We sell remote-controlled toys under our own brand and have them made under contract.
We want a splash-proof toy quadcopter with lamps, for families who fly in the garden, indoors and beside the pool.

1. Volume: 100,000 a year. Factory price: at most 12 US dollars with its battery, without handset or charger.
2. Size: at most 340 x 340 x 80 mm ready to fly, so that it fits our shelf carton assembled.
3. Mass: 70 g ready to fly.
4. Flight: 10 minutes of gentle flying on a charge, at an average draw of no more than 9 W.
5. Battery: one 3.7 V lithium cell, to suit our USB charger. The user takes it out to charge it, without tools.
6. Climb: full throttle lifts at least 1.4 times the craft's own weight.
7. Radio: it works with our 2.4 GHz handset to 50 m in the open.
8. Water: it shrugs off splashes. If it comes down on a calm pool, it floats upright with the propellers clear of the water, and flies again once drained.
9. Walls: a beginner will hold it against a flat wall, leaning up to 30 degrees. No blade may touch the wall.
10. Landing: it survives a hard landing of ten times its own weight, taken on one side.
11. Lights: at dusk the pilot can tell front from rear from below.
12. Repair: the user can change a propeller, and whatever else breaks in a crash outside the body, with one small screwdriver.

---

**What the brief comes down to**

Mass, ten minutes and floating pull against each other. I add up the groups as I go: shells and hatch 19 g, guards and skids 10, cell 11, motors 11, holders and bushes 5, boards and small parts 9, and four rotors at 2.9. That is about 77 g, or 79 g with leads and lacquer. I size for 79 g, so each rotor carries 0.079 x 9.81 / 4 = 0.19 N in hover.

Ten times the weight on landing is 7.8 N. Leaning 30 degrees against a wall presses with 0.78 x tan 30 = 0.45 N.

**Large slow propellers, geared**

The price rules out brushless motors with their four speed controllers, so the motors are brushed, 7 x 16 mm. Driven directly, such a motor suits a propeller of about 55 mm. Ideal hover power falls as diameter grows, so 130 mm needs 55/130 of that power.

I estimate 1.6 A in hover with the large propellers, or 5.9 W. With like losses, the small ones would take 14 W and empty a 1.48 Wh cell in six minutes. A 150 mm propeller would do better still, but spacing and guards would then grow the craft from 309 to about 349 mm, past the carton.

So the propellers are 130 mm, on axes 148 mm apart, which leaves 18 mm between neighbours. One spur stage of 9 and 56 teeth gives 6.22 to 1. The motor's 0.65 mN m becomes 0.65 x 6.22 x 0.9 = 3.6 mN m at the rotor, at 31,000 / 6.22 = 5,000 rpm. Hover needs about 3,900 rpm and 3.6 x (3,900/5,000)² = 2.2 mN m. Full throttle then lifts (5,000/3,900)² = 1.6 times the weight.

**Keeping the gears in mesh**

The teeth are module 0.3, so the 9.75 mm between motor and rotor must hold to about 0.1 mm. One acetal moulding carries both the motor and the rotor's two bronze bushes, so the fit of the shells does not enter. Acetal hardly swells in water.

The stainless shaft runs with 0.04 mm of play in bushes whose outer ends lie 13.8 mm apart. That lets a blade tip wander 0.04 / 13.8 x 65 = 0.2 mm. Lift pulls the gear's hub against the lower bush.

**Let the water in**

A tight hull would need seals on four turning shafts, whose drag comes off a 2.2 mN m budget, and one leak would sink it. I let the hull flood and drain, and protect each live part by itself:
- The boards are dipped in lacquer.
- The loom plugs and the switch's frame are sealed to the board with polyurethane.
- The motors' brush caps are potted.
- Grease fills the switch and the cell plug.

The plastics alone would not carry the craft. About 33 cm³ of expanded polypropylene, weighing 1 g, fills the space under the canopy.

**Guards that fit between the rotors**

Full rings of this radius would be 161 mm across on a 148 mm spacing, so they would collide. They would also add over 6 g. Each guard is therefore an 86 degree arc at 79.5 mm radius, on two struts. Its ends rise above the blade plane. At 30 degrees of lean, the closest case is a wall square to an arm, and the rail still leads the blade by about 5 mm. This keeps off walls but not fingers (point 9).

Guard and gear cover are one moulding, the same at all four corners, held by one screw and two pegs.

**Standing and landing**

Two skids plug into the lower shell and put the feet 98 mm apart, with the hatch 23 mm off the ground. With 7.8 N on one skid, each leg takes 3.9 N at 30.5 mm from its tenon. The 5.4 x 3 mm tenon sees 119 / 10.5 = 11 MPa, against about 25 for polypropylene. Its long side lies in the plane of that bending.

**Two shells and a battery bay**

The shells part at 42 mm height, with 0.7 mm walls that thicken to 0.9 at the seam. Eleven screws join them from below. The cell, 7.5 x 20 x 37 mm, lies in the belly behind a hinged hatch with a fingernail latch. The hatch turns on two screws of the shells' size, one driven into a lug at each side; a pressed pin would not come out with a screwdriver. Its plug meets a socket on a flying lead, so the user joins them in the hand and tucks them in.

**Moulds for 100,000 a year**

At this volume moulding gives the lowest piece price, and it lets one part do several jobs:
- **Shells, hatch, guards, skids and propellers** are polypropylene, which bends in a crash.
- **Holders and main gears** are acetal. The pinions are nylon, as an unlike partner.
- **Lenses** are polycarbonate. One mould makes the arm lenses in both colours.
- **The float** is beads fused by steam.
- **The rotor shaft** is cut and pointed on a header, then knurled, ground and cross-drilled.

Moulding asks for draft throughout. The sides of the hoods' cooling slots lean 3 degrees, because steel shuts on steel there.

**Board, leads and lamps**

One 26 x 49 mm board carries the receiver, motion sensor, controller and motor switches. Its quarter-wave aerial rises through the float to lie over it, above the board's copper. Each arm has two motor leads and two lamp leads to a four-pole plug rated 3.5 A. Combs with 0.75 mm slots pinch the 0.8 mm leads below the seam while the shells close.

Full throttle draws 4 x 0.9 = 3.6 A. Four blocked rotors draw 4 x 2.7 = 10.8 A at 3.7 V, within the 15 A cell plug. Each motor has a resettable fuse. The front arms and the nose glow orange, the rear arms green. The nose lamp's board is pressed onto two pins in its lens, whose four flats leave only narrow corners to grip, so that it comes off again; glued in, it would be lost with a broken lens.

**Order of assembly and repair**

1. Press a pinion onto each motor, two bushes and the motor into each holder, and each main gear onto its shaft.
2. Lay lenses, lamp boards and drives in the lower shell. Screw down the control board, plug in the looms and seal them.
3. Add the float and the upper shell, and drive the screws from below.
4. Push the shafts up through the bushes and fit the guards, whose pads hold the shafts up.
5. Fit the propellers, skids, cell and hatch, and drive the hatch's two screws from the sides.

A propeller comes off with one cross screw, driven from outboard. One or two raised pips on blade and pod show which hand belongs where.

**Check against the brief**

1. Price: not costed. Quotes for parts, moulding and assembly have to be added up against the 12 dollars before release. Brushed motors, one guard mould for four corners and one mould for all arm lenses serve it; the inner rails of point 9 need a further mould.
2. Size: met, 309 x 305 x 72 mm over guards and skids, against 340 x 340 x 80.
3. Mass: missed. The estimate is 79 g, and the guards, skids and float that the other needs call for account for 11 g of it. I see no cheap way to shed 9 g, and closing the guards (point 9) brings it to about 85 g, with a climb of about 1.5: will the buyer take that?
4. Flight: to be tested. Hover at 5.9 W gives 15 minutes on paper, or about 13.5 with closed guards, at 5.9 x (85/79)^1.5 = 6.6 W; a steady 9 W gives 9.9 with nothing in reserve.
5. Battery: met for the cell, one of 3.7 V behind a hatch that opens by hand. That it suits the USB charger isn't shown: I need the charger's plug and charging current from the buyer, to match the cell's plug and rating to them.
6. Climb: to be tested, 1.6 estimated, or 1.6 x 79/85 = 1.5 with closed guards, close to the 1.4 asked.
7. Radio reach: to be tested. The receiver must also speak the handset's protocol, which the buyer has yet to name.
8. Water: to be tested. I expect about 3 mm under the blades and 5 g of spare lift, which is thin. The closed guards of point 9 put weight high up, so it must be floated with them on. The shafts have no seals, so bushes and motors get wet.
9. Walls: to be tested. On geometry the rail leads the blade by about 5 mm at the worst angle, but its struts flex under the push. Keeping fingers off the blades is missed: the guards stop flat walls only, and a finger or twig can still reach a blade between them. The rails must run right round each rotor, neighbours sharing one in the 18 mm between them; the arms bar a closed ring from below, so the inner rails must be a separate piece, screwed on from above. That adds about 6 g, more than the spare lift, and foam already fills the canopy, so the waist must widen to take about 6 cm³ more. The shape of the inner rails, the seats for their screws and the new waist have to be worked out. The model doesn't have them, and it can't be released without the closed guards and a tested limit for the motor cut-out.
10. Landing: to be tested. The tenon holds on paper, also at 85 g, with 11 x 85/79 = 12 MPa; the thin sockets in the shell need a drop test.
11. Lights: met by colour, orange in front and green behind. Brightness is to be tested.
12. Repair: met for propellers and guards, with one screw each, and for the battery hatch, with two. Met for the nose lens too: once the propellers are off and the shells unscrewed, the screwdriver prises the lamp board off the old lens, and it presses into the new one. The arm lenses then lift out too, after the leads are drawn from the arm's combs and the loose lamp board is taken off. Skids pull out by hand, but a tenon that snaps off would stay in its socket; to be tested.

One more weak spot: on a warm board the motor fuses hold 1.0 A and trip from 2.0 A, so a rotor that drags between the two may heat its motor without tripping. The controller therefore reads each motor's current across a 50 milliohm resistor and stops all four when one drags. At 0.9 A a resistor drops 0.045 V, about 1% of the cell's voltage, and the four take some 20 mm² of the board. Heating tests have to set the limit.

design.py (build123d, millimetres) builds the pieces and their assembly, and ends with product, the parts list, where each made piece names the folder of its shop programs. Its other words: bodies: what moves as one, the first standing still; joins: how the copies of a body hold; joints: a tree, each at 0 in the pose drawn; after: joints that move first; holds_by: the pair that keeps a setting, or hand, or load; lifted: off the floor for this move; stops: copies that meet at the end of a range; couples: gears, screws, belts and cables; cables: drawn only; order: each copy with the way it comes from, and how far; show: about six seconds of the product at work; in_place: wound, tied or threaded where it sits; limbs: a latch, tab or flap that bends as part of its piece; yearly: how many are made in a year; spec: the ratings, loads, sizes and flows of such a product; drives: what moves each axis; balances: it walks, flies, swims or balances; tolerances: datums, sizes and fits that matter, by piece. Part 1 of 2:

FILE: design.py
"""Splash-proof toy quadcopter, 309 x 305 x 72 mm. The nose points to -y; the skids stand on z = 0."""
from functools import cache
from itertools import accumulate
from math import acos, atan2, cos, degrees, hypot, pi, radians, sin, tan

from build123d import *


# Layout
ROTOR_PITCH = 148  # between neighbouring rotor axes
SWEEP = 30  # each arm leaves its pod this far off the x axis
CORNERS = {"front left": (-1, -1), "front right": (1, -1), "rear right": (1, 1), "rear left": (-1, 1)}
HAND = {name: sx * sy for name, (sx, sy) in CORNERS.items()}  # 1: hand A, the propeller turns anticlockwise, seen from above
SEAM = 42  # height of the joint between the shells
WALL = 0.7
RIM = 0.9  # wall at the seam
LIP_INSET, LIP_HEIGHT, LIP_PLAY, LIP_LEAD = 0.5, 0.8, 0.1, 0.1  # stepped joint
DRAFT = 1
GRIP = 0.04  # interference of pod ribs and plug contacts
PEG_GRIP, PEG_BEAD = 0.08, 0.06  # interference of pegs, and the height of the bead that snaps into a groove of their holes

# Plan of the shells. Each station gives the seam and the chine, where the rounded side runs into the crown.
NOSE_PLAN = [(0, -58.5, 0, -53.5), (7, -58.4, 6, -53.3), (13, -58, 11, -53), (18.4, -57.4, 15.2, -52.4), (21.8, -55.4, 18.6, -51), (24.6, -53.4, 23, -50)]
TAIL_PLAN = [(0, 43.5, 0, 39.5), (8, 44.3, 8.4, 40.3), (16, 47.2, 17.2, 43.4), (23, 51.3, 24.5, 48)]
WAIST_PLAN = [(30, 37, 26.5, 39.5), (23, 25.5, 19.3, 27.5), (18.4, 14, 14.6, 15), (16, 0, 12.4, 0)]
ARM_PLAN = [(-48, 6.6, 4), (-42, 5.3, 3.3), (-35, 4.75, 2.95), (-28, 4.7, 2.9), (-21, 5.1, 3.3), (-15, 6.2, 4.5), (-10.5, 7.7, 6.2)]  # along the arm from the rotor axis, half widths
POD_PLAN = [(130, 11.8, 10.4), (108, 11.7, 10.4), (86, 11.7, 10.4), (64, 11.7, 10.4), (42, 11.8, 10.5), (21, 12.5, 11.5), (0, 13.1, 12.4)]  # angle from outboard, radii
ARM_DEPTH, CHEST_DEPTH, CHEST_HALF = 5.4, 8.2, 50  # below the seam
ARM_HEIGHT = 4.3  # above the seam
CANOPY_HEIGHT, CANOPY_END_HEIGHT, CANOPY_HALF, CANOPY_Y, CANOPY_REACH = 18, 6.5, 42, 4, 86
POD_UNDERSIDE = SEAM - ARM_DEPTH
POD_FLOOR = POD_UNDERSIDE + WALL

# Belly, nose barrel and shoulders
BELLY_Z, BELLY_TOP = 27, 41
BELLY_LOW = [(11.8, -33), (11.9, -18), (12, 0), (12.2, 12), (12.8, 25)]  # half width, y
BELLY_HIGH = [(14.5, -38), (14.8, -19), (15, 0), (16.6, 12), (20.6, 26)]
BELLY_SCOOP, CHIN_RISE, BELLY_BLEND = 1.8, 1.5, 1
INTAKE_W, INTAKE_Y, INTAKE_R = 20, -32, 42  # the blind recess in the belly's front wall
BAY_FRONT = -20.5
NOSE_Y, NOSE_R, NOSE_STRAIGHT, NOSE_LENGTH, NOSE_END_R = -59, 9.3, 5, 22, 6
SOCKET_X, SOCKET_Y, SOCKET_Z = 18.5, 33.5, 31
SHOULDER_R, SHOULDER_TOP_R, SHOULDER_TOP, SHOULDER_BOW = 4.3, 6.9, 39.5, 18
VENTS = [(12.6, -54, 4), (14.9, -54.2, 3.2), (17.2, -54.2, 2.4)]  # x, y, length
VENT_W, VENT_SPLAY = 1.2, 10
DRAIN_AT, DRAIN = (-7, -35.8), (5, 1.2)

# Shell screws: tapping 1.4 x 5, from below
SCREW_D, SCREW_L, PILOT_D, CLEAR_D, HEAD_BORE = 1.4, 5, 1.1, 1.7, 3
ARM_SCREWS_U = (-17.7, -51.4)
NOSE_SCREW, TAIL_SCREW = (8.5, -50), (0, 37.5)
SCREW_SEAT, BOSS_FLOOR, SPIGOT = 38.6, 0.8, 1
BOSS_D, WELL_D = 3, 4.5
BOSS_PLAY, BOSS_LEAD = 0.2, 0.3  # a side in its seat, for shells that shrink 0.2% apart, and the chamfer on its end

# Drive: one spur stage
MODULE, PINION_TEETH, GEAR_TEETH, SHIFT, BACKLASH, PRESSURE_ANGLE = 0.3, 9, 56, 0.3, 0.1, 20
DEDENDUM = 1.4  # in modules; with the backlash it lets the centres stray by 0.1
CENTRES = MODULE * (PINION_TEETH + GEAR_TEETH) / 2
GEAR_Z, GEAR_FACE, GEAR_WEB, GEAR_RIM_R, GEAR_HUB_D, GEAR_HUB_L = 35.4, 2, 0.9, 7, 4, 2.8
GEAR_HOLES, GEAR_HOLE_D, GEAR_HOLE_R = 6, 3.4, 4.6
PINION_Z, PINION_FACE, PINION_HUB_D, PINION_L = 35.3, 3, 3.4, 3.7  # its hub runs clear of the lifted main gear and of the motor's nose
PINION_GRIP, MOTOR_FLAT = 0.03, 0.15  # the flat carries the torque however the pinion swells; motor and gear cover keep it in mesh
MOTOR_D, MOTOR_L, MOTOR_SHAFT_D, MOTOR_SHAFT_L, MOTOR_NOSE_D = 7, 16, 1, 5, 2.5  # 716 coreless motor
MOTOR_Z = 40.2  # its front face
BUSH_BORE, BUSH_D, BUSH_L, BUSH_SPAN = 2, 4, 2, 11.8
BUSH_GRIP, SEAT_BAND, PINION_BAND = 0.08, [-0.06, 0.06], [-0.045, 0.02]  # interference and limits that keep every bush and pinion tight
END_PLAY = 0.2  # at each end
BUSH_Z = GEAR_Z + GEAR_HUB_L + END_PLAY
SHAFT_D, SHAFT_L, SHAFT_CHAMFER = BUSH_BORE - 0.04, 27.5, 0.2
FLAT_DEPTH, FLAT_L, FLAT_PLAY, SHAFT_SINK_D = 0.3, 5.5, 0.04, 1.5  # the flat that clocks the propeller, and the countersink of its cross hole
HOLDER_R, HOLDER_PLATE, HOLDER_WALL, HOLDER_TOP = 9.8, 0.8, 0.8, 45
POD_RIB_ANGLES, POD_RIB_TOP, POD_RIB_LEAD, POD_KEY_PLAY = (-125, -55, 55, 125), 40.6, 0.5, 0.05  # ribs that centre a holder, and the key that clocks it
HOLDER_RIB_ANGLES, HOLDER_WINDOW_ANGLES, HOLDER_WINDOW_R, HOLDER_WINDOW_D = (-90, 0, 90), (45, 125), 6, 5
SKIRT_GAPS = [(28, 4), (90, 7)]  # angle and width of the gaps by which a holder's skirt drains
CRUSH_RIBS, CRUSH_RIB_W, CRUSH_RIB_L, CRUSH_GRIP = 6, 0.6, 8.5, 0.08
MOTOR_STOP_D, MOTOR_STOP_R, MOTOR_STOP_ANGLE = 2, 3.7, 125  # in the hood, over the can's rim
TOWER_D, TOWER_BORE, SLEEVE_D, SLEEVE_L, PINION_PASS = 5.5, 3.5, 9.1, 10, 4
SLEEVE_SLOT_ANGLES, SLEEVE_SLOT_W, SLEEVE_SLOT_Z = (-120, -60, 0, 60, 120), 2.2, 46  # they bare the can to the cooling air
POD_OPENING_R, PINION_ROOM_R = 9.05, 2.15
HOOD_D, HOOD_TOP, HOOD_DUCT_W, HOOD_DUCT_REACH, HOOD_RIB_ANGLES = 10.8, 60, 4, 6.8, (-125, -67, 67, 125)
HOOD_VENT_ANGLES, HOOD_VENT_W, HOOD_VENT_Z, HOOD_VENT_R, HOOD_VENT_LEAN = (-92, -42, 42, 92), 1.1, 53.5, 3.2, 3
COLLAR_D, COLLAR_LEAD, TOWER_LEAD = 7.4, 0.45, 0.25
PIP_D, PIP_H, PIP_PITCH, POD_PIP_R, BLADE_PIP_STATION = 2, 0.3, 2.6, 7, 3  # one pip on the pods and propellers of hand A, two on those of B

# Propeller
PROP_Z = BUSH_Z + BUSH_SPAN + BUSH_L + END_PLAY
STEM_D, STEM_L, HUB_D, HUB_L, BLADE_Z = 3.8, 4.4, 7.2, 18, 13.3
BLADE = [(1.5, 5, 35, 1.8), (7, 9.6, 32, 1.3), (14, 14.4, 27, 1.05), (22, 16.6, 23, 0.95), (35, 15.8, 17.5, 0.9), (49, 13.2, 13, 0.85), (58, 10.8, 11, 0.85), (62.5, 8.2, 10.5, 0.8), (65, 3.6, 10, 0.8)]  # radius, chord, angle, thickness
BLADE_EDGE, CAMBER, HUB_CORE_D = 0.74, 0.06, 5
PROP_SCREW_D, PROP_SCREW_L, PROP_SCREW_Z, PROP_SCREW_SEAT = 1.2, 6, 7.5, 2.6
PROP_PILOT_D, PROP_CLEAR_D, PROP_HEAD_BORE, PROP_VENT_D = 0.95, 1.25, 2.5, 1
PROP_BORE_L = GEAR_Z + SHAFT_L - PROP_Z
HUB_CORE_Z = PROP_BORE_L + 0.9  # a floor stays over the shaft's end
SHAFT_HOLE_Z = PROP_Z + PROP_SCREW_Z - GEAR_Z

# Guard, measured up from the underside of its gear cover
COVER_Z, COVER_R = 34, 9.8
COVER_H = POD_UNDERSIDE - COVER_Z
GUARD_R, GUARD_T, BALL_D = 79.5, 1.7, 4.6
GUARD_ARC = [(0, 16, 3), (8, 16.7, 3), (16, 18.7, 3), (25, 22.5, 2.9), (33, 27.8, 2.8), (39, 33, 2.7), (43, 35.6, 2.4)]  # angle, height, depth
STRUT_ANGLE, STRUT_W, STRUT_H, STRUT_BEND, STRUT_KNEE = 25, 2, 2.3, 2.5, 57
STRUT = [(9.4, 1.3), (14.4, 1.3), (21.2, 9.9), (31, 9.9)]  # radius, height; a bow runs on to the rail
GUARD_SCREW_U, GUARD_SCREW_SEAT, GUARD_BOSS_TOP = 11.2, 1.3, 41
GUARD_PEG, GUARD_PEG_D, GUARD_PEG_L, GUARD_EAR_D = (-11.4, 3.5), 1.4, 2.4, 3
COVER_DRAIN_W = 1.5
REST_D, REST_GAP = 2.4, END_PLAY + 0.1  # the pad that holds a shaft up while its propeller is off

# Skid, measured out from its tenons
RUNNER_MID, RUNNER_TIP, RUNNER_HALF, RUNNER_W, RUNNER_H = 20.5, 34, 48, 3.9, 3.2
FOOT_Y, FOOT_L, FOOT_W, FOOT_H = 42, 6, 2.4, 0.7
LEG = [(1.9, 26.4, 3.7, 3.2), (12, 19.4, 4.2, 3.8), (20, 12.7, 5.4, 4.4), (26, 6.7, 6.8, 4.9), (SOCKET_Z, 0.4, 8, 5.3)]  # height, middle, length, width
TENON_L, TENON_W, TENON_H, TENON_BEAD, TENON_ROOT = 5.4, 3, 6.5, 0.1, 0.3  # long in the plane in which a landing bends the leg

# Lenses and lamp boards
LENS_U, LENS_L, LENS_W, LENS_Z, LENS_H, LENS_WALL = -34.6, 26, 7, 35.1, 3.4, 1
LENS_TAB, LENS_TAB_W, LENS_SEAT = 0.9, 3, 37.6  # the tabs end short of the screw wells by a gate's vestige
EYE_D, EYE_PROUD, EYE_DOME, EYE_SKIRT = 17, 1.9, 1, 3.2
EYE_EAR_REACH, EYE_EAR_W, EYE_LAMP = 11, 4, 1.4
EAR_STOP_X, EAR_STOP_FOOT, EAR_STOP_LEAD = 10, 33, 0.4  # ribs behind the ears
LAMP_L, LAMP_W, LAMP_PIN_X, LAMP_PIN_D, LAMP_POST_D = 14, 4.6, 5.5, 1.2, 2.2
LAMP_PADS, WIRE_HOLE_D = [(-2.9, -0.9), (-2.9, 0.9)], 0.6
BOARD_T = 0.8

# Hatch
HATCH_Z, HATCH_REAR, HATCH_LEAN, HATCH_BEVEL, HATCH_RAKE = 23, 24.4, 0.6, 1.7, 2
HATCH_WALL = 0.75
LATCH_W, LATCH_SLOT, LATCH_ROOT = 11, 1.6, 2.8
CATCH_Z, CATCH_T, LATCH_BARB, LATCH_HOOK, LATCH_PLAY, LATCH_RAMP = 31, 1.2, 0.9, 20, 0.2, 2  # two barbs hook over a lip on the chin
BARB_W = 2.3  # it leaves room beside the ledge for the mould's halves to lean
LEDGE_W, LEDGE_L, LEDGE_T, LEDGE_Z = 5.2, 1.5, 0.8, 25.5  # for a finger nail
HINGE_Y, HINGE_Z, HINGE_R, HINGE_W, LUG_T = 26.5, 25.3, 1.6, 20, 1.6  # the hatch turns on a screw in each lug
KNUCKLE_W, HATCH_OPEN, LATCH_BEND = 2.6, 203.5, 9.5  # the open hatch lies against the tail
KNUCKLE_X = HINGE_W / 2 - LUG_T - 0.2 - KNUCKLE_W / 2

# Cell, control board and what plugs into it
CELL_T, CELL_W, CELL_L, CELL_HEAD_L, CELL_Y = 7.5, 20, 37, 2, 1.8  # 752035 pouch with its protection board
CELL_Z = HATCH_Z + HATCH_WALL
BAY_L, FRONT_STOP_TOP, REAR_STOP_X, REAR_STOP_LEAD = 38, 30.5, 4.5, 1.2  # between the cell's stops
FRONT_STOP, REAR_STOP = CELL_Y - BAY_L / 2, CELL_Y + BAY_L / 2
BAR_YS, BAR_Z, BAR_W, BAR_HALF, FEED_BAR_T = (-7.5, 4), 32, 3.4, 10.4, 1.5  # the rear bar leads the melt from the sprue to both sides
SPRUE_PAD_D, SPRUE_PAD_T, SPRUE_DRILL_D = 4.8, 1.8, 3.2  # the sprue is drilled off and leaves a dimple
BOARD_Z, BOARD_W, BOARD_FRONT, BOARD_REAR, BOARD_SCREW_L = 39, 26, -14.5, 34.5, 4
SWITCH_Y, SWITCH_BODY, SWITCH_LEVER, SWITCH_TRAVEL, SWITCH_PITCH = 31, (8.5, 3.7, 3.5), (2, 1.5, 4), 2, 2.5
BOARD_SCREWS = [(0, BAR_YS[0]), *[(side * 7.2, SWITCH_Y + 0.5) for side in (-1, 1)]]  # a pair flanks the switch
BOARD_PINS, BOARD_PIN_D = [(side * 8.5, BAR_YS[0]) for side in (-1, 1)], 1.3
POWER_Y, POWER_PITCH, POWER_PIN_D = 10, 2, 1  # the cell's plug and its socket on a flying lead, tucked in over the cell
POWER_W, POWER_H, POWER_SOCKET_L, POWER_NOSE_L, POWER_GRIP_L = 6.2, 4, 7, 4.5, 7
POWER_PADS = [(10.3, 19.6), (10.3, 22.6)]  # plus, minus
LOOM_PITCH, LOOM_W, LOOM_H, LOOM_PIN_D = 1.5, 3.4, 4.2, 0.5  # sockets of 1.5 pitch
LOOM_AT = {"front left": (-8.3, -11.7), "front right": (8.3, -11.7), "rear right": (8.3, 26.5), "rear left": (-8.3, 26.5)}
NOSE_LOOM_AT, AERIAL_AT = (0, -11.7), (-11.3, 3)
BOARD_CORNER, BOARD_HOLE_D, LOOM_HOLE_D, SWITCH_HOLE_D, POWER_HOLE_D = 1.5, 1.5, 0.7, 0.9, 1.3
SOCKET_FLOOR, PLUG_GRIP, SEAL_T = 1, 1.2, 0.5
LEAD_D, CELL_LEAD_D, AERIAL_D = 0.8, 1.3, 0.6  # over the sleeve, of 28, 22 and 30 AWG
CELL_BEND = 3.2 * CELL_LEAD_D  # radius of the bends in the cell's leads and the flying lead
LEAD_SEAL_W, LEAD_SEAL_H = 4.6, 2.5  # the bead that grips the flying lead under the board
ARM_POLES, NOSE_POLES = 4, 2

# Combs whose slots pinch the leads below the seam
COMB_FOOT, COMB_TOP, COMB_SLOT, COMB_LEAD = 34, 41, LEAD_D - 0.05, 0.2
ARM_COMB_L, ARM_LANE, ARM_LEAD_Z = 18, 3, 39  # one at each of an arm's screws
BODY_COMB_YS, BODY_LEAD_Z = (-38, 37), 39.8

# Float of closed-cell foam under the canopy
FLOAT_Z, FLOAT_TOP, FLOAT_FRONT, FLOAT_REAR, FLOAT_HALF, FLOAT_GAP, FLOAT_DRAFT = 41.5, 56.5, -41, 35.5, 24, 0.3, 2
FLOAT_FOOT_D, FLOAT_FOOT_AT, SOCKET_CAP = 6, (18, 32.5), SOCKET_Z + TENON_H + 0.4 + WALL
FLOAT_POCKETS = [(-13.3, 13.3, -18.6, -8.9, 7.3), (3.6, 13.3, 23.7, 40, 7.3), (-13.3, -3.6, 23.7, 40, 7.3), (-5, 5, 29.5, 32.5, 1.2)]  # from and to x, from and to y, depth
AERIAL_SLOT_W, AERIAL_SLOT_X = 3, -5.5

UP = (Align.CENTER, Align.CENTER, Align.MIN)
DOWN = (Align.CENTER, Align.CENTER, Align.MAX)
# One frame for each pod: z along the rotor shaft, x outboard along the arm.
PODS = {name: Pos(sx * ROTOR_PITCH / 2, sy * ROTOR_PITCH / 2) * Rot(0, 0, degrees(atan2(sy * sin(radians(SWEEP)), sx * cos(radians(SWEEP))))) for name, (sx, sy) in CORNERS.items()}
SHELL_SCREWS = [pod * Pos(u, 0) for pod in PODS.values() for u in ARM_SCREWS_U] + [Pos(side * NOSE_SCREW[0], NOSE_SCREW[1]) for side in (-1, 1)] + [Pos(TAIL_SCREW)]
SOCKETS = [Pos(sx * SOCKET_X, sy * SOCKET_Y) for sx, sy in CORNERS.values()]
NOSE = Location((0, NOSE_Y, SEAM), (90, 0, 0))  # z points forward
# Each arm's socket is turned so that its first pole lies at the board's edge.
LOOMS = {name: Pos(*at, BOARD_Z + BOARD_T) * Rot(0, 0, 90 + 90 * CORNERS[name][0]) for name, at in LOOM_AT.items()}


def post(d, start, end, draft=0.6):
    """A round post or core pin along z: d across at start, drafted toward end."""
    length, foot = abs(end - start), Plane((0, 0, start), x_dir=(1, 0, 0), z_dir=(0, 0, end - start))
    return Solid.make_cone(d / 2, d / 2 - length * tan(radians(draft)), length, foot) if draft else Solid.make_cylinder(d / 2, length, foot)


def peg(d, length, tip):
    """A peg standing on z = 0, with a retaining bead halfway up and a nose that narrows by tip."""
    r, bead = d / 2, length / 2
    with BuildPart() as pin:
        with BuildSketch(Plane.XZ):
            Polygon((0, 0), (r, 0), (r, bead - 0.2), (r + PEG_BEAD, bead), (r, bead + 0.4), (r - tip, length), (0, length), align=None)
        revolve(axis=Axis.Z)
    return pin.part


def oblong(rows):
    """A solid with slot-shaped sections along z: rows of height and how far the section stands out of a tenon's."""
    with BuildPart() as bar:
        for z, grow in rows:
            with BuildSketch(Plane.XY.offset(z)):
                SlotOverall(TENON_L + 2 * grow, TENON_W + 2 * grow)
        loft(ruled=True)
    return bar.part


def tenon(grow, height, tip):
    """A skid's tenon standing on z = 0: drafted, with a flared root, a retaining bead and a nose that narrows by tip."""
    bead = TENON_H - 1.5
    rows = [(0, TENON_ROOT), (TENON_ROOT, 0), (bead - 0.3, 0), (bead, TENON_BEAD), (bead + 0.5, 0), (height, -tip)]
    return oblong([(z, grow + out - z * tan(radians(0.6))) for z, out in rows])


def notch(width, length, height, lean):
    """A slot along x that opens upward from z = 0, each side leaning out by that angle."""
    with BuildPart() as slot:
        with BuildSketch(Plane.YZ):
            Polygon((-width / 2, 0), (width / 2, 0), (top := width / 2 + height * tan(radians(lean)), height), (-top, height), align=None)
        extrude(amount=length)
    return slot.part


def lead_slot(lead_z):
    """A comb's slot along y, with a flared mouth, for a lead that lies at that height."""
    half, floor, mouth = COMB_SLOT / 2, lead_z - LEAD_D / 2, COMB_TOP - 2 * COMB_LEAD
    right = [(half, floor), (half, mouth), (half + COMB_LEAD * 1.1, COMB_TOP + 0.04)]
    with BuildPart() as slot:
        with BuildSketch(Plane.XZ):
            Polygon(*right, *[(-x, z) for x, z in right[::-1]], align=None)
        extrude(amount=WALL, both=True)
    return slot.part


def pips(hand):
    """The mark of a hand, along x on z = 0."""
    with BuildPart() as marks:
        with BuildSketch(Plane.XZ):
            with BuildLine():
                TangentArc((0, PIP_H), (PIP_D / 2, 0), tangent=(1, 0))
                Polyline((PIP_D / 2, 0), (PIP_D / 2, -PIP_H), (0, -PIP_H), (0, PIP_H))
            make_face()
        revolve(axis=Axis.Z)
    return [marks.part.moved(Pos(at)) for at in pin_row((0, 0), 1 if hand > 0 else 2, PIP_PITCH)]


def pin_row(at, count, pitch):
    return [(at[0] + (k - (count - 1) / 2) * pitch, at[1]) for k in range(count)]


def loom_pins(name):
    """The poles of an arm's socket on the board: motor +, lamp +, lamp -, motor -."""
    return [tuple((LOOMS[name] * Pos(at)).position)[:2] for at in pin_row((0, 0), ARM_POLES, LOOM_PITCH)]


def rib(profile, root, height):
    """A drafted rib along x, standing on z = 0: profile is its side view, root its thickness at the foot."""
    top = root / 2 - height * tan(radians(0.6))
    wedge = Solid.extrude(Face(Wire.make_polygon([(-100, -root / 2, 0), (-100, root / 2, 0), (-100, top, height), (-100, -top, height)])), (200, 0, 0))
    return wedge & Solid.extrude(Face(Wire.make_polygon([(x, -root, z) for x, z in profile])), (0, 2 * root, 0))


def fin(length, height):
    """A plain drafted rib along x, standing on z = 0, one wall thick at its top."""
    slope = height * tan(radians(0.6))
    return rib([(-length / 2, 0), (length / 2, 0), (length / 2 - slope, height), (slope - length / 2, height)], WALL + 2 * slope, height)


def bump(t):
    """Falls smoothly from 1 at t = 0 to 0 at t = 1."""
    return cos(pi / 2 * min(abs(t), 1)) ** 2


def rise(side, x, y, wall=0):
    """How far the crown of the upper (side 1) or lower (side -1) shell stands from the seam; with wall, its inner face."""
    if wall:
        slope = hypot(rise(side, x + 0.5, y) - rise(side, x - 0.5, y), rise(side, x, y + 0.5) - rise(side, x, y - 0.5))
        return rise(side, x, y) - wall * hypot(1, slope)
    if side < 0:
        return ARM_DEPTH + (CHEST_DEPTH - ARM_DEPTH) * bump(x / CHEST_HALF)
    ridge = CANOPY_END_HEIGHT + (CANOPY_HEIGHT - CANOPY_END_HEIGHT) * bump((y - CANOPY_Y) / CANOPY_REACH)
    return ARM_HEIGHT + (ridge - ARM_HEIGHT) * bump(x / CANOPY_HALF)


@cache
def plan():
    """Seam and chine stations of the right half, from the nose round both pods to the tail."""
    flank = [((u, v), (u, chine)) for u, v, chine in ARM_PLAN]
    flank += [[(r * cos(radians(a)), r * sin(radians(a))) for r in radii] for a, *radii in POD_PLAN]
    edge = lambda name, way: [[(PODS[name] * Pos(u, way * v)).position for u, v in pair] for pair in flank]
    arm = lambda name: edge(name, -1) + edge(name, 1)[-2::-1]
    body = lambda rows, way=1: [[Vector(x, way * y), Vector(cx, way * cy)] for x, y, cx, cy in rows]
    return body(NOSE_PLAN) + arm("front right") + body(WAIST_PLAN[:-1], -1) + body(WAIST_PLAN)[::-1] + arm("rear right") + body(TAIL_PLAN)[::-1]


def heading(points, i):
    """The direction of a half outline at point i."""
    if i in (0, len(points) - 1):
        return Vector(-1 if i else 1, 0, 0)
    back, ahead = points[i] - points[i - 1], points[i + 1] - points[i]
    return (back.normalized() * ahead.length + ahead.normalized() * back.length).normalized()


def half_ring(points):
    """A smooth curve through one point for each station of the plan."""
    run = [0, *accumulate((b[0] - a[0]).length for a, b in zip(plan(), plan()[1:]))]
    return Wire([Edge.make_spline(points, [(1, 0, 0), (-1, 0, 0)], parameters=run, scale=False)])


def plate(half):
    """The flat face inside a half outline and its mirror image."""
    return Face(Wire([half.edge(), half.edge().mirror(Plane.YZ)]))


@cache
def seam_face(inset):
    """The plan at the seam, drawn in by inset."""
    points = [seam for seam, _ in plan()]
    return plate(half_ring([p + Vector(0, 0, 1).cross(heading(points, i)) * inset + Vector(0, 0, SEAM) for i, p in enumerate(points)]))


@cache
def crown(side, wall):
    """All that lies on the seam's side of a shell's crown: flat over the arms, swelling over the body."""
    half, reach, base = (CANOPY_HALF if side > 0 else CHEST_HALF), ROTOR_PITCH * 0.7, SEAM - side * 5

    def profile(y):
        swell = [Vector(x, y, SEAM + side * rise(side, x, y, wall)) for x in (half * k / 7 for k in range(-7, 8))]
        corners = [swell[-1], Vector(reach, y, swell[-1].Z), Vector(reach, y, base), Vector(-reach, y, base), Vector(-reach, y, swell[0].Z), swell[0]]
        return Wire([Edge.make_spline(swell, [(1, 0, 0), (1, 0, 0)], parameters=[p.X for p in swell], scale=False), *(Edge.make_line(a, b) for a, b in zip(corners, corners[1:]))])

    if side < 0:
        return Solid.extrude(Face(profile(-reach)), (0, 2 * reach, 0))
    return Solid.make_loft([profile(reach * k / 8) for k in range(-8, 9)])


@cache
def frame(side, wall):
    """The X-shaped body of one shell, lofted from the seam over the chine and topped by the crown. With wall: the room inside it."""
    steps = [(0, 0), (0.075, 0.32), (0.27, 0.6), (0.6, 0.84), (1, 1), (1.3, 1.09)]  # share of the way in to the chine, and of the rise
    rows = [[(p := seam + (chine - seam) * way) + Vector(0, 0, SEAM + side * share * rise(side, p.X, p.Y)) for seam, chine in plan()] for way, share in steps]
    if wall:
        inward = lambda k, i: ((rows[min(k + 1, len(rows) - 1)][i] - rows[max(k - 1, 0)][i]).cross(heading(rows[k], i)) * side).normalized()
        walls = [wall * (1 + share * (RIM / WALL - 1)) for share in (1, 0.85, 0.3, 0, 0, 0)]  # the wall thickens toward the seam
        rows = [[p + inward(k, i) * walls[k] for i, p in enumerate(row)] for k, row in enumerate(rows)]
        rows[0] = [Vector(p.X, p.Y, SEAM - side * (LIP_HEIGHT + 0.2)) for p in rows[0]]
    rings = [half_ring(row) for row in rows]
    lid = half_ring([Vector(p.X, p.Y, SEAM + side * 25) for p in rows[-1]])
    right = [*Shell.make_loft(rings).faces(), *Shell.make_loft([rings[-1], lid], ruled=True).faces()]
    closed = Solid(Shell([plate(rings[0]), *right, *(face.mirror(Plane.YZ) for face in right), plate(lid)])).fix()
    return (closed & crown(side, wall)).solid()


def belly(wall):
    """The trough that holds the cell: flared to the waist, scooped and recessed in front, with a chin that slopes up."""
    def outline(rows, z):
        right = [Vector(x - wall * 1.04, y + wall * ((k == 0) - (k == len(rows) - 1)), z) for k, (x, y) in enumerate(rows)]
        left = [Vector(-p.X, p.Y, z) for p in right[::-1]]
        return Wire([Edge.make_spline(right, parameters=list(range(len(rows)))), Edge.make_line(right[-1], left[0]), Edge.make_spline(left, parameters=list(range(len(rows)))),
                     Edge.make_three_point_arc(left[-1], (0, right[0].Y + BELLY_SCOOP, z), right[0])])

    chin_angle = degrees(atan2(CHIN_RISE, BAY_FRONT - BELLY_LOW[0][1]))
    with BuildPart() as trough:
        add(Solid.make_loft([outline(BELLY_LOW, BELLY_Z), outline(BELLY_HIGH, BELLY_TOP)], ruled=True))
        with Locations(Location((0, BAY_FRONT, BELLY_Z + wall), (-chin_angle, 0, 0))):
            Box(40, 30, 6, align=(Align.CENTER, Align.MAX, Align.MAX), mode=Mode.SUBTRACT)
        # the corners of the front wall and the chin's front edge are blended
        front = [edge for edge in trough.edges() if edge.bounding_box().max.Y < BAY_FRONT - 5 and edge.bounding_box().min.Z < BELLY_TOP - 1]
        fillet(front, BELLY_BLEND - wall)
        with BuildPart(mode=Mode.SUBTRACT):
            with Locations((0, INTAKE_Y - INTAKE_R, 0)):
                add(post(2 * (INTAKE_R + wall), BELLY_Z, BELLY_TOP + 1, DRAFT))
            with Locations(Pos(0, BAY_FRONT, BELLY_TOP + 1) * Rot(0, 0, -90) * Rot(180, 0, 0)):
                add(notch(INTAKE_W + 2 * wall, 30, BELLY_TOP - BELLY_Z + 1, DRAFT), mode=Mode.INTERSECT)
    return trough.part


def shoulder(wall):
    """The fairing round a skid's socket."""
    with BuildPart() as fairing:
        with BuildSketch(Plane.XZ):
            with BuildLine():
                foot, top = (SHOULDER_R - wall * 0.5, SOCKET_Z + wall), (SHOULDER_TOP_R - wall, SHOULDER_TOP + wall)
                Polyline(top, (0, top[1]), (0, foot[1]), foot)
                RadiusArc(foot, top, -SHOULDER_BOW)
            make_face()
        revolve(axis=Axis.Z)
    return fairing.part


def barrel(side, wall):
    """One shell's half of the barrel round the nose lens; with wall, its whole bore."""
    with BuildPart() as tube:
        with BuildSketch(Plane.XY.offset(SEAM)):
            with BuildLine():
                knee, end = (NOSE_R - wall, NOSE_Y + NOSE_STRAIGHT), (NOSE_END_R - wall, NOSE_Y + NOSE_LENGTH)
                Polyline(end, (0, end[1]), (0, NOSE_Y - wall), (knee[0], NOSE_Y - wall), knee)
                TangentArc(knee, end, tangent=(0, 1))
            make_face()
        revolve(axis=Axis((0, 0, SEAM), (0, -side, 0)), revolution_arc=360 if wall else 180)
    return tube.part.rotate(Axis((0, 0, SEAM), (0, 1, 0)), -90 * side) if wall else tube.part


def hood(wall):
    """The hood over a motor, with the duct for its leads on the inboard side, in the pod's frame."""
    with BuildPart() as cap:
        with Locations((-CENTRES, 0, 0)):
            add(post(HOOD_D - 2 * wall, SEAM + 1 - wall, HOOD_TOP - wall, DRAFT * 0.7))
        for z, inset in ((SEAM + 1 - wall, wall), (HOOD_TOP - wall, wall + 0.2)):
            with BuildSketch(Plane((-CENTRES - HOOD_DUCT_REACH / 2, 0, z))):
                RectangleRounded(HOOD_DUCT_REACH - 2 * inset, HOOD_DUCT_W - 2 * inset, 1.6 - inset)
        loft(ruled=True)
        fillet(cap.faces().sort_by(Axis.Z)[-1].edges(), 1.1 - wall)
        if not wall:
            add([post(1.2, SEAM + 1, HOOD_TOP - 1.5, DRAFT).moved(Pos(-CENTRES, 0) * Rot(0, 0, a) * Pos(HOOD_D / 2 - 0.1, 0)) for a in HOOD_RIB_ANGLES])
    return cap.part


def hood_vents():
    """The cooling slots in the top of each hood."""
    vent = notch(HOOD_VENT_W, HOOD_D / 2 + 1 - HOOD_VENT_R, HOOD_TOP + 1 - HOOD_VENT_Z, HOOD_VENT_LEAN)
    return [vent.moved(pod * Pos(-CENTRES, 0) * Rot(0, 0, a) * Pos(HOOD_VENT_R, 0, HOOD_VENT_Z)) for pod in PODS.values() for a in HOOD_VENT_ANGLES]


@cache
def skin(side, wall):
    """The outer body of the upper (side 1) or lower (side -1) shell. With wall: the room inside it."""
    with BuildPart() as body:
        add(frame(side, wall))
        add(barrel(side, wall))
        if side > 0:
            add([hood(wall).moved(pod) for pod in PODS.values()])
        else:
            add(belly(wall))
            add([shoulder(wall).moved(socket) for socket in SOCKETS])
    return body.part


def gear_seat(r, pinion_r):
    """The outline round a main gear and its pinion."""
    with BuildSketch() as outline:
        Circle(r)
        with Locations((-CENTRES + 1, 0)):
            SlotCenterToCenter(2, 2 * pinion_r)
    return outline.sketch


def strut_path():
    """The middle line of a guard's strut, in the xz plane."""
    with BuildLine(Plane.XZ) as path:
        FilletPolyline(*STRUT, radius=STRUT_BEND)
        Bezier(STRUT[-1], (STRUT_KNEE, STRUT[-1][1]), (GUARD_R, next(z for a, z, _ in GUARD_ARC if a == STRUT_ANGLE)))
    return path.wire()


def rail_stations():
    """The upright planes along a guard's rail, each with the rail's depth there."""
    rows = [(-a, z, depth) for a, z, depth in GUARD_ARC[:0:-1]] + GUARD_ARC
    return [(Plane(Rot(0, 0, a) * Pos(GUARD_R, 0, z) * Rot(90, 0, 0)), depth) for a, z, depth in rows]


def make_guard():
    with BuildPart() as guard:
        # gear cover with its ears and screw lug
        extrude(gear_seat(COVER_R, PINION_ROOM_R + WALL), COVER_H)
        fillet(guard.faces().sort_by(Axis.Z)[0].edges(), 0.6)
        with Locations(*[(GUARD_PEG[0], side * GUARD_PEG[1], COVER_H) for side in (-1, 1)]):
            Cylinder(GUARD_EAR_D / 2, COVER_H - 1, align=DOWN)
            add(peg(GUARD_PEG_D, GUARD_PEG_L, 0.2))
        with BuildSketch(Plane.XY.offset(COVER_H)):
            with Locations((GUARD_SCREW_U - 1.5, 0)):
                SlotCenterToCenter(3, WELL_D)
        extrude(amount=0.2 - COVER_H)
        # two cranked struts
        for side in (-1, 1):
            path = strut_path().rotate(Axis.Z, side * STRUT_ANGLE)
            with BuildSketch(Plane(Rot(0, 0, side * STRUT_ANGLE) * Pos(STRUT[0][0], 0, STRUT[0][1]) * Rot(0, 90, 0))):
                RectangleRounded(STRUT_H, STRUT_W, 0.7)
            sweep(path=path)
        # rail with a ball at each end
        for plane, depth in rail_stations():
            with BuildSketch(plane):
                RectangleRounded(GUARD_T, depth, 0.7)
        loft()
        with Locations(*[rail_stations()[k][0].location for k in (0, -1)]):
            Sphere(BALL_D / 2, rotation=(-90, 0, 0))
        # room for the gears, the shaft's rest, the drain, and the screw's hole
        with BuildSketch(Plane.XY.offset(WALL)):
            add(gear_seat(POD_OPENING_R, PINION_ROOM_R))
        extrude(amount=COVER_H, mode=Mode.SUBTRACT)
        add(post(REST_D, WALL, GEAR_Z - REST_GAP - COVER_Z, 20))
        with Locations((-CENTRES - PINION_ROOM_R, 0, WALL)):
            Box(4 * WALL, COVER_DRAIN_W, COVER_H, align=UP, mode=Mode.SUBTRACT)
        with Locations(Pos(GUARD_SCREW_U, 0) * Rot(180, 0, 0)):
            CounterBoreHole(CLEAR_D / 2, HEAD_BORE / 2, GUARD_SCREW_SEAT, COVER_H + 1)
    return guard.part


def make_skid():
    with BuildPart() as skid:
        with BuildSketch(Plane.XY.offset(FOOT_H)):
            with BuildLine(mode=Mode.PRIVATE):
                bow = ThreePointArc((RUNNER_TIP, -RUNNER_HALF), (RUNNER_MID, 0), (RUNNER_TIP, RUNNER_HALF))
            SlotArc(bow, RUNNER_W)
        extrude(amount=RUNNER_H)
        fillet(skid.edges().filter_by(Plane.XY), 1.1)
        with BuildSketch():
            for side in (-1, 1):
                middle, half = 0.5 + side * FOOT_Y / RUNNER_HALF / 2.04, (FOOT_L - FOOT_W) / 2 / bow.length
                SlotArc(bow.trim(middle - half, middle + half), FOOT_W)
        extrude(amount=FOOT_H + 1)
        for side in (-1, 1):
            for z, x, length, width in LEG:
                with BuildSketch(Plane((x, side * SOCKET_Y, z))):
                    RectangleRounded(length, width, 0.36 * width)
            loft()
        with Locations(*[(0, side * SOCKET_Y, SOCKET_Z) for side in (-1, 1)]):
            add(tenon(0, TENON_H, 0.35))
    return skid.part


def camber_line(r, chord, angle, hand, lift=0):
    """Trailing edge, middle and leading edge of a blade at radius r, raised by lift. hand: 1 turns anticlockwise, seen from above."""
    y, z = hand * chord / 2 * cos(radians(angle)), chord / 2 * sin(radians(angle))
    return [Vector(r, -y, BLADE_Z - z + lift), Vector(r, 0, BLADE_Z + CAMBER * chord + lift), Vector(r, y, BLADE_Z + z + lift)]


def shaft_flat(top, play=0):
    """What is ground off a shaft that ends at that height; it faces -y."""
    with BuildPart() as flat:
        with Locations((0, FLAT_DEPTH - SHAFT_D / 2 - play, top)):
            Box(2 * SHAFT_D, SHAFT_D, FLAT_L - 10 * play, align=(Align.CENTER, Align.MAX, Align.MAX))
    return flat.part


def propeller_bore():
    return post(BUSH_BORE, 0, PROP_BORE_L, 0) - shaft_flat(PROP_BORE_L, FLAT_PLAY)


def propeller(hand):
    sections = []
    for r, chord, angle, thickness in BLADE:
        tail, middle, lead = camber_line(r, chord, angle, hand)
        edge, swell = Vector(0, 0, BLADE_EDGE / 2), Vector(0, 0, thickness / 2)
        sections.append(Wire([Edge.make_three_point_arc(tail + edge, middle + swell, lead + edge), Edge.make_line(lead + edge, lead - edge),
                              Edge.make_three_point_arc(lead - edge, middle - swell, tail - edge), Edge.make_line(tail - edge, tail + edge)]))
    blade = Solid.make_loft(sections)
    with BuildPart() as prop:
        with BuildSketch(Plane.XZ):
            with BuildLine():
                r = HUB_D / 2
                Polyline((0, 0), (STEM_D / 2, 0), (STEM_D / 2 + 0.1, STEM_L), (r - 0.15, STEM_L), (r, BLADE_Z), (r - 0.1, HUB_L), (0, HUB_L), close=True)
            make_face()
        revolve(axis=Axis.Z)
        fillet(prop.edges().group_by(Axis.Z)[-1], 1)
        with PolarLocations(0, 2):
            add(blade)
        r, chord, angle, thickness = BLADE[BLADE_PIP_STATION]
        with Locations(Pos(camber_line(r, chord, angle, hand, thickness / 2 - 0.05)[1]) * Rot(hand * angle, 0, 0)):
            add(pips(hand))
        # the bore stops on the shaft's end, and its flat turns the shaft's cross hole into line
        add(propeller_bore(), mode=Mode.SUBTRACT)
        Hole(PROP_VENT_D / 2)
        add([post(HUB_CORE_D, HUB_L, HUB_CORE_Z, DRAFT), post(BUSH_BORE + 0.5, 0, 0.3, 45)], mode=Mode.SUBTRACT)
        # the screw is a cross pin: it forms its thread on both sides of the shaft
        with Locations(Pos(0, 0, PROP_SCREW_Z) * Rot(90, 0, 0)):
            Hole(PROP_PILOT_D / 2)
            with Locations((0, 0, PROP_SCREW_SEAT)):
                Cylinder(PROP_HEAD_BORE / 2, HUB_D, align=UP, mode=Mode.SUBTRACT)
    return prop.part


def make_propeller_ccw():
    return propeller(1)


def make_propeller_cw():
    return propeller(-1)


def lamp_posts(floor, top, grip=-0.14):
    """Two stepped pins that carry a lamp board. With a positive grip they hold it by the round corners between four flats."""
    with BuildPart() as pins:
        with Locations((-LAMP_PIN_X, 0, floor), (LAMP_PIN_X, 0, floor)):
            Cylinder(LAMP_POST_D / 2, top - floor, align=UP)
            Cylinder((LAMP_PIN_D + grip) / 2, top - floor + BOARD_T + 0.4, align=UP)
        chamfer(pins.edges().group_by(Axis.Z)[-1], 0.2)
        if grip > 0:
            with Locations(*[Pos(side * LAMP_PIN_X, 0, top) * Rot(0, 0, 90 * k) * Pos(LAMP_PIN_D / 2 - 0.05, 0) for side in (-1, 1) for k in range(4)]):
                Box(1, 2, BOARD_T + 1, align=(Align.MIN, Align.CENTER, Align.MIN), mode=Mode.SUBTRACT)
    return pins.part


def make_arm_lens():
    with BuildPart() as lens:
        with BuildSketch(Plane.XY.offset(LENS_H)):
            SlotOverall(LENS_L, LENS_W)
        extrude(amount=-LENS_H)
        fillet(lens.faces().sort_by(Axis.Z)[0].edges(), 2)
        with BuildSketch(Plane.XY.offset(LENS_H)):
            RectangleRounded(LENS_L + 2 * LENS_TAB, LENS_TAB_W, 0.8)
        extrude(amount=LENS_SEAT - LENS_Z - LENS_H)
        with BuildPart(mode=Mode.SUBTRACT) as hollow:
            with BuildSketch(Plane.XY.offset(LENS_WALL)):
                SlotOverall(LENS_L - 2 * LENS_WALL, LENS_W - 2 * LENS_WALL)
            extrude(amount=LENS_H)
            fillet(hollow.faces().sort_by(Axis.Z)[0].edges(), 1)
        add(lamp_posts(LENS_WALL / 2, LENS_H))
    return lens.part


def make_nose_lens():
    r = EYE_D / 2
    with BuildPart() as lens:
        with BuildSketch(Plane.XZ):
            with BuildLine():
                outer, inner = (0, -EYE_PROUD - EYE_DOME), (0, LENS_WALL - EYE_PROUD - EYE_DOME)
                TangentArc(outer, (r - 0.1, -EYE_PROUD), tangent=(1, 0))
                Polyline((r - 0.1, -EYE_PROUD), (r, EYE_SKIRT), (r - LENS_WALL, EYE_SKIRT), corner := (r - 0.1 - LENS_WALL, LENS_WALL - EYE_PROUD - 0.25))
                TangentArc(inner, corner, tangent=(1, 0))
                Line(inner, outer)
            make_face()
        revolve(axis=Axis.Z)
        fillet(lens.edges().filter_by(GeomType.CIRCLE).filter_by_position(Axis.Z, -EYE_PROUD - 0.1, -EYE_PROUD + 0.1), 0.8)
        with BuildSketch(Plane.XY.offset(EYE_SKIRT)):
            Rectangle(2 * EYE_EAR_REACH, EYE_EAR_W)
            Circle(r - LENS_WALL / 2, mode=Mode.SUBTRACT)
        extrude(amount=-LENS_WALL)
        add(lamp_posts(-EYE_PROUD - 0.1, EYE_LAMP, PEG_GRIP))  # the lamp board can be prised off again
    return lens.part


def hatch_body(wall):
    """The hatch's tray; with wall, its hollow."""
    half, height = BELLY_LOW[2][0], BELLY_Z - HATCH_Z
    with BuildPart() as tray:
        for z, lean, bevel, rake in ((HATCH_Z + wall, HATCH_LEAN, HATCH_BEVEL * (1 - wall / height), HATCH_RAKE * (1 - wall / height)), (BELLY_Z, 0, 0, 0)):
            front, rear = BAY_FRONT + 0.1 + rake + wall * 1.1, HATCH_REAR - lean - wall
            with BuildSketch(Plane((0, (front + rear) / 2, z))):
                RectangleRounded(2 * (half - bevel - wall * 1.1), rear - front, 1.4 - wall)
        loft(ruled=True)
        fillet(tray.faces().sort_by(Axis.Z)[0].edges(), 1.1 - wall)
    return tray.part


def make_hatch():
    face, catch = BAY_FRONT + 0.1, CATCH_Z + LATCH_PLAY
    tip, top, back = BAY_FRONT - 0.05 - LATCH_BARB, catch + LATCH_RAMP, face + HATCH_WALL * 1.1
    with BuildPart() as hatch:
        add(hatch_body(0))
        add(hatch_body(HATCH_WALL), mode=Mode.SUBTRACT)
        # latch: a tongue of the front wall between two slots, with a nail ledge in the middle and a hooked barb at each side
        with Locations(*[(side * (LATCH_W + LATCH_SLOT) / 2, face, HATCH_Z) for side in (-1, 1)]):
            Box(LATCH_SLOT, 2 * LATCH_ROOT, 10, mode=Mode.SUBTRACT)
        with BuildSketch(Plane.YZ):
            foot = (face + HATCH_RAKE - 0.4, LEDGE_Z - LEDGE_T - 0.3)
            Polygon((face, BELLY_Z), (face, LEDGE_Z), (face - LEDGE_L, LEDGE_Z), (face - LEDGE_L, LEDGE_Z - LEDGE_T), foot, (back, BELLY_Z), (back - 0.07, top), (face + 0.1, top), align=None)
        extrude(amount=LEDGE_W / 2, both=True)
        with BuildSketch(Plane.YZ):
            Polygon((face, BELLY_Z), (back, BELLY_Z), (back - 0.07, top), (face + 0.1, top), align=None)
        extrude(amount=LATCH_W / 2, both=True)
        for start in (-LATCH_W / 2, LATCH_W / 2 - BARB_W):
            with BuildSketch(Plane.YZ.offset(start)):
                hook = lambda y: (y, catch - (tip + LATCH_BARB - y) * tan(radians(LATCH_HOOK)))
                Polygon((face, BELLY_Z), (back, BELLY_Z), (back - 0.07, top), (face + 0.1, top), (tip, catch + 0.2), hook(tip), hook(face - 0.05), align=None)
            extrude(amount=BARB_W)
        # knuckles
        for side in (-1, 1):
            with BuildSketch(Plane.YZ.offset(side * KNUCKLE_X)):
                with Locations((HINGE_Y, HINGE_Z)):
                    Circle(HINGE_R - 0.05)
                    Rectangle(HINGE_Y - HATCH_REAR + HATCH_LEAN, 2.2, align=(Align.MAX, Align.CENTER))
                    Circle(SCREW_D / 2 + 0.1, mode=Mode.SUBTRACT)
            extrude(amount=KNUCKLE_W / 2, both=True)
        # two ramped gussets brace the knuckles, behind the cell's stops
        start, wall_y = REAR_STOP + 0.2, HATCH_REAR - HATCH_LEAN - WALL / 4
        for side in (-1, 1):
            with BuildSketch(Plane.YZ.offset(side * KNUCKLE_X)):
                Polygon((start - 0.2, CELL_Z - 0.2), (wall_y - 0.4, CELL_Z - 0.2), (wall_y + 0.2, CELL_Z + wall_y + 0.2 - start), align=None)
            extrude(amount=0.55, both=True)
    return hatch.part


def hinge_lug():
    """A lug behind the bay, for one of the hatch's screws."""
    top = SEAM - rise(-1, HINGE_W / 2, HINGE_Y, WALL / 2) - HINGE_Z
    with BuildPart() as lug:
        with BuildSketch(Plane.YZ):
            with BuildLine():
                Polyline((HINGE_R, 0), (HINGE_R + 0.2, top), (-HINGE_R - 0.1, top), (-HINGE_R, 0))
                ThreePointArc((-HINGE_R, 0), (0, -HINGE_R), (HINGE_R, 0))
            make_face()
        extrude(amount=LUG_T / 2, both=True)
        draft(lug.faces().filter_by(Axis.X), Plane.XY, -0.6)
        with Locations(Rot(0, 90, 0)):
            Hole(PILOT_D / 2)
    return lug.part


def rear_stop():
    """A rib on the bay's rear wall, ramped toward the mouth, that stops the cell; it stands on z = 0 along x."""
    reach, height = BELLY_HIGH[-1][1] - REAR_STOP, CELL_Z + CELL_T - BELLY_Z
    return rib([(REAR_STOP_LEAD, 0), (reach, 0), (reach, height), (0.04, height), (0, REAR_STOP_LEAD)], WALL + 0.3, height)


def ear_stops():
    """Two ribs that back the ears of the nose lens edge-on, and lead a push on the lens into the wells of the nose screws."""
    height, length = SEAM + EYE_EAR_W / 2 - EAR_STOP_FOOT, NOSE_SCREW[1] - 1 - NOSE_Y - EYE_SKIRT
    slope, well = height * tan(radians(0.6)), SCREW_SEAT + BOSS_FLOOR - EAR_STOP_FOOT
    profile = [(0, 0), (length, 0), (length, well), (2 * WALL, height), (slope + EAR_STOP_LEAD, height), (slope, height - EAR_STOP_LEAD)]
    return [rib(profile, WALL + 2 * slope, height).moved(Pos(side * EAR_STOP_X, NOSE_Y + EYE_SKIRT, EAR_STOP_FOOT) * Rot(0, 0, 90)) for side in (-1, 1)]


def pod_ribs():
    """Four ribs that centre and grip a motor holder and the key that clocks it, each with a lead-in, in the pod's frame."""
    height, r, wall_r = POD_RIB_TOP - POD_UNDERSIDE, HOLDER_R - GRIP / 2, POD_PLAN[1][1]
    shape = lambda start, end: rib([(start, 0), (end, 0), (end, height), (start + POD_RIB_LEAD, height), (start, height - 2 * POD_RIB_LEAD)], WALL + 0.1, height)
    return [shape(POD_OPENING_R + 0.1, GUARD_SCREW_U).moved(Pos(0, 0, POD_UNDERSIDE)), *[shape(r, wall_r).moved(Rot(0, 0, a) * Pos(0, 0, POD_UNDERSIDE)) for a in POD_RIB_ANGLES]]


def combs():
    """The combs for the leads: each one's place, its length, the places of its slots and the height of the leads in them."""
    arms = [(pod * Pos(u, 0) * Rot(0, 0, 90), ARM_COMB_L, (-ARM_LANE, ARM_LANE), ARM_LEAD_Z) for pod in PODS.values() for u in ARM_SCREWS_U]
    rows = [(x, BODY_COMB_YS[y > 0], ARM_POLES) for x, y in LOOM_AT.values()] + [(NOSE_LOOM_AT[0], BODY_COMB_YS[0], NOSE_POLES)]
    return arms + [(Pos(x, y), (poles + 0.8) * LOOM_PITCH, [at for at, _ in pin_row((0, 0), poles, LOOM_PITCH)], BODY_LEAD_Z) for x, y, poles in rows]


def sprue_dimple():
    """What a drill's point leaves in a face at z = 0."""
    return Solid.make_cone(SPRUE_DRILL_D / 2, 0, SPRUE_DRILL_D / 2 / tan(radians(59)))

def make_lower_shell():
    spigot_floor = SCREW_SEAT + BOSS_FLOOR
    with BuildPart() as room:
        add(skin(-1, WALL))
        # screw wells, skid sockets, the guards' bosses, the holders' ribs, combs, lens seats and bulkheads stand in the room
        standing = [post(WELL_D + 0.5, SOCKET_Z, spigot_floor + SPIGOT, DRAFT).moved(at) for at in SHELL_SCREWS]
        standing += [part.moved(at) for at in SOCKETS for part in (oblong([(SOCKET_Z, WALL + 0.15), (SOCKET_CAP, WALL)]), fin(2 * SHOULDER_R + 1, 3.5).moved(Pos(0, 0, SOCKET_Z)))]
        for pod in PODS.values():
            standing.append(post(BOSS_D + 0.1, POD_UNDERSIDE, GUARD_BOSS_TOP, DRAFT).moved(pod * Pos(GUARD_SCREW_U, 0)))
            standing += [post(GUARD_EAR_D - 0.1, POD_UNDERSIDE, MOTOR_Z - HOLDER_PLATE).moved(pod * Pos(GUARD_PEG[0], side * GUARD_PEG[1])) for side in (-1, 1)]
            standing += [part.moved(pod) for part in pod_ribs()]
        standing += [fin(length, COMB_TOP - COMB_FOOT).moved(at * Pos(0, 0, COMB_FOOT)) for at, length, _, _ in combs()]
        standing += [post(BOSS_D + 0.2, COMB_FOOT, BOARD_Z, DRAFT).moved(Pos(at)) for at in BOARD_SCREWS[1:]]
        add(standing, mode=Mode.SUBTRACT)
        with Locations(*[pod * Pos(LENS_U, 0, LENS_SEAT) for pod in PODS.values()]):
            Box(LENS_L + 2 * LENS_TAB + 2.2, LENS_TAB_W - 0.6, 4, align=DOWN, mode=Mode.SUBTRACT)
        with Locations(*[(0, y, BELLY_Z - 1) for y in BAR_YS]):
            add(fin(40, BAR_Z + 3 - BELLY_Z), mode=Mode.SUBTRACT)
        # the wall ahead of the cell, which also backs the latch, the ribs behind it, and the stops behind the ears of the nose lens
        with Locations((0, FRONT_STOP - WALL / 2 - 0.04, BELLY_Z - 1)):
            add(fin(40, FRONT_STOP_TOP + 1 - BELLY_Z), mode=Mode.SUBTRACT)
        with Locations(*[Pos(side * REAR_STOP_X, REAR_STOP, BELLY_Z) * Rot(0, 0, 90) for side in (-1, 1)]):
            add(rear_stop(), mode=Mode.SUBTRACT)
        add(ear_stops(), mode=Mode.SUBTRACT)
    with BuildPart() as shell:
        add(skin(-1, 0))
        add(room.part, mode=Mode.SUBTRACT)
        extrude(seam_face(LIP_INSET - LIP_PLAY), LIP_HEIGHT + 0.1, dir=(0, 0, -1), mode=Mode.SUBTRACT)
        # the ears' stops rise past the seam, to the top of the ears
        add([stop.split(Plane.XY.offset(COMB_TOP)) for stop in ear_stops()])
        # bay: each bulkhead is notched for the cell and bridged by a bar; the front one carries posts for the board
        with BuildSketch(Plane.XY.offset(BAR_Z)) as bars:
            with Locations(*[(0, y) for y in BAR_YS]):
                Rectangle(2 * BAR_HALF, BAR_W)
        extrude(amount=BELLY_Z - BAR_Z - 1, taper=-DRAFT, mode=Mode.SUBTRACT)
        extrude(bars.sketch, WALL)
        with Locations((0, BAR_YS[1], BAR_Z)):
            Box(2 * BAR_HALF, BAR_W, FEED_BAR_T, align=UP)
            add(post(SPRUE_PAD_D, 0, SPRUE_PAD_T, DRAFT))
            add(sprue_dimple(), mode=Mode.SUBTRACT)
        add([post(BOSS_D + 0.2, BAR_Z + WALL / 2, BOARD_Z, DRAFT).moved(Pos(at)) for at in BOARD_SCREWS[:1] + BOARD_PINS])
        add([post(BOARD_PIN_D, BOARD_Z, BOARD_Z + BOARD_T + 0.6, 3).moved(Pos(at)) for at in BOARD_PINS])
        # the lip on the chin, whose top falls forward under the latch's hooks
        with BuildSketch(Plane.YZ):
            front, foot = BAY_FRONT - CATCH_T, BELLY_Z + WALL / 2
            Polygon((BAY_FRONT, foot), (BAY_FRONT - 0.05, CATCH_Z), (front, CATCH_Z - (CATCH_T - 0.05) * tan(radians(LATCH_HOOK))), (front - 0.05, foot), align=None)
        extrude(amount=LATCH_W / 2 + 0.5, both=True)
        # lugs for the hatch's screws
        with Locations(*[(side * (HINGE_W - LUG_T) / 2, HINGE_Y, HINGE_Z) for side in (-1, 1)]):
            add(hinge_lug())
        add(lower_openings(), mode=Mode.SUBTRACT)
        add(lower_holes(), mode=Mode.SUBTRACT)
    return shell.part


def lower_openings():
    """Windows of the lower shell: gear wells, lenses, cheek vents, drain and switch."""
    with BuildPart() as windows:
        with BuildSketch(Plane.XY.offset(SOCKET_Z)):
            with Locations(*PODS.values()):
                add(gear_seat(POD_OPENING_R, PINION_ROOM_R))
            for x, y, length in VENTS:
                with Locations(*[Pos(side * x, y) * Rot(0, 0, 90 + side * VENT_SPLAY) for side in (-1, 1)]):
                    SlotOverall(length, VENT_W)
            with Locations(DRAIN_AT):
                SlotOverall(*DRAIN)
            with Locations((0, SWITCH_Y)):
                RectangleRounded(SWITCH_LEVER[0] + SWITCH_TRAVEL + 1, SWITCH_LEVER[1] + 1, 0.5)
        extrude(amount=SEAM - SOCKET_Z + 1)
        with BuildSketch(Plane.XY.offset(LENS_Z)):
            with Locations(*[pod * Pos(LENS_U, 0) for pod in PODS.values()]):
                SlotOverall(LENS_L + 0.3, LENS_W + 0.22)
        extrude(amount=SEAM - LIP_HEIGHT - LENS_Z, taper=-DRAFT)
    return windows.part


def lower_holes():
    """Screw holes, spigot seats, holes for pegs and tenons, and the combs' slots of the lower shell."""
    spigot_floor = SCREW_SEAT + BOSS_FLOOR
    well = post(HEAD_BORE + 0.25, SOCKET_Z, SCREW_SEAT, DRAFT) + post(CLEAR_D, SCREW_SEAT, spigot_floor, 0) + post(BOSS_D + 2 * BOSS_PLAY, spigot_floor, COMB_TOP + 0.1, -5)
    holes = [well.moved(at) for at in SHELL_SCREWS]
    skid_hole = tenon(-PEG_GRIP / 2, TENON_H + 0.4, 0.1)
    guard_hole = peg(GUARD_PEG_D - PEG_GRIP, GUARD_PEG_L, 0) + post(GUARD_PEG_D - PEG_GRIP, -1, GUARD_PEG_L + 1, 0)
    holes += [skid_hole.moved(at * Pos(0, 0, SOCKET_Z)) for at in SOCKETS]
    holes += [post(PILOT_D + 0.08, BOARD_Z, BOARD_Z + BOARD_T - BOARD_SCREW_L - 0.6, DRAFT).moved(Pos(at)) for at in BOARD_SCREWS]
    holes += [lead_slot(z).moved(at * Pos(x, 0)) for at, _, slots, z in combs() for x in slots]
    for pod in PODS.values():
        holes.append(post(PILOT_D + 0.08, GUARD_BOSS_TOP, POD_UNDERSIDE - 1, DRAFT).moved(pod * Pos(GUARD_SCREW_U, 0)))
        holes += [guard_hole.moved(pod * Pos(GUARD_PEG[0], side * GUARD_PEG[1], POD_UNDERSIDE)) for side in (-1, 1)]
    return holes


def make_upper_shell():
    spigot_floor, sky = SCREW_SEAT + BOSS_FLOOR, SEAM + CANOPY_HEIGHT
    with BuildPart() as boss:
        add(post(BOSS_D, spigot_floor, sky, -0.6))
        chamfer(boss.edges().group_by(Axis.Z)[0], BOSS_LEAD)
    with BuildPart() as hanging:
        # screw bosses, the posts that hold the lamps down, and the collars that clamp the motor holders
        add([boss.part.moved(at) for at in SHELL_SCREWS])
        add([post(LAMP_POST_D - 0.4, LENS_Z + LENS_H + BOARD_T, sky, -0.6).moved(pod * Pos(LENS_U + 1, 0)) for pod in PODS.values()])
        add([post(COLLAR_D, HOLDER_TOP, sky, -DRAFT).moved(pod) for pod in PODS.values()])
        add(crown(1, WALL / 2), mode=Mode.INTERSECT)
    with BuildPart() as lip:
        # it tapers to lead in, and leaves out the outer half of each pod, where the shells' shrinkage differs most
        add(Solid.make_loft([seam_face(LIP_INSET).outer_wire(), seam_face(LIP_INSET + LIP_LEAD).outer_wire().moved(Pos(0, 0, -LIP_HEIGHT))], ruled=True))
        with Locations(*[pod * Pos(0, 0, SEAM) for pod in PODS.values()]):
            Box(30, 30, 4, align=(Align.MIN, Align.CENTER, Align.CENTER), mode=Mode.SUBTRACT)
    with BuildPart() as shell:
        add(skin(1, 0))
        add(lip.part)
        add(skin(1, WALL), mode=Mode.SUBTRACT)
        add(hanging.part)
        # two stops in each hood keep the motor from working up out of its sleeve
        stop = post(MOTOR_STOP_D, MOTOR_Z + MOTOR_L + 0.3, HOOD_TOP - WALL / 2, -DRAFT)
        add([stop.moved(pod * Pos(-CENTRES, 0) * Rot(0, 0, side * MOTOR_STOP_ANGLE) * Pos(MOTOR_STOP_R, 0)) for pod in PODS.values() for side in (-1, 1)])
        add([pip.moved(pod * Pos(POD_PIP_R, 0, SEAM + ARM_HEIGHT) * Rot(0, 0, 90)) for name, pod in PODS.items() for pip in pips(HAND[name])])
        add(hood_vents(), mode=Mode.SUBTRACT)
        add([post(PILOT_D, spigot_floor, SCREW_SEAT + SCREW_L + 0.8, 0).moved(at) for at in SHELL_SCREWS], mode=Mode.SUBTRACT)
        bore = post(TOWER_D + 0.25, HOLDER_TOP, SEAM + ARM_HEIGHT + 1, 0) + post(TOWER_D + 0.25 + 2 * COLLAR_LEAD, HOLDER_TOP, HOLDER_TOP + 1, 45)
        add([bore.moved(pod) for pod in PODS.values()], mode=Mode.SUBTRACT)
    return shell.part
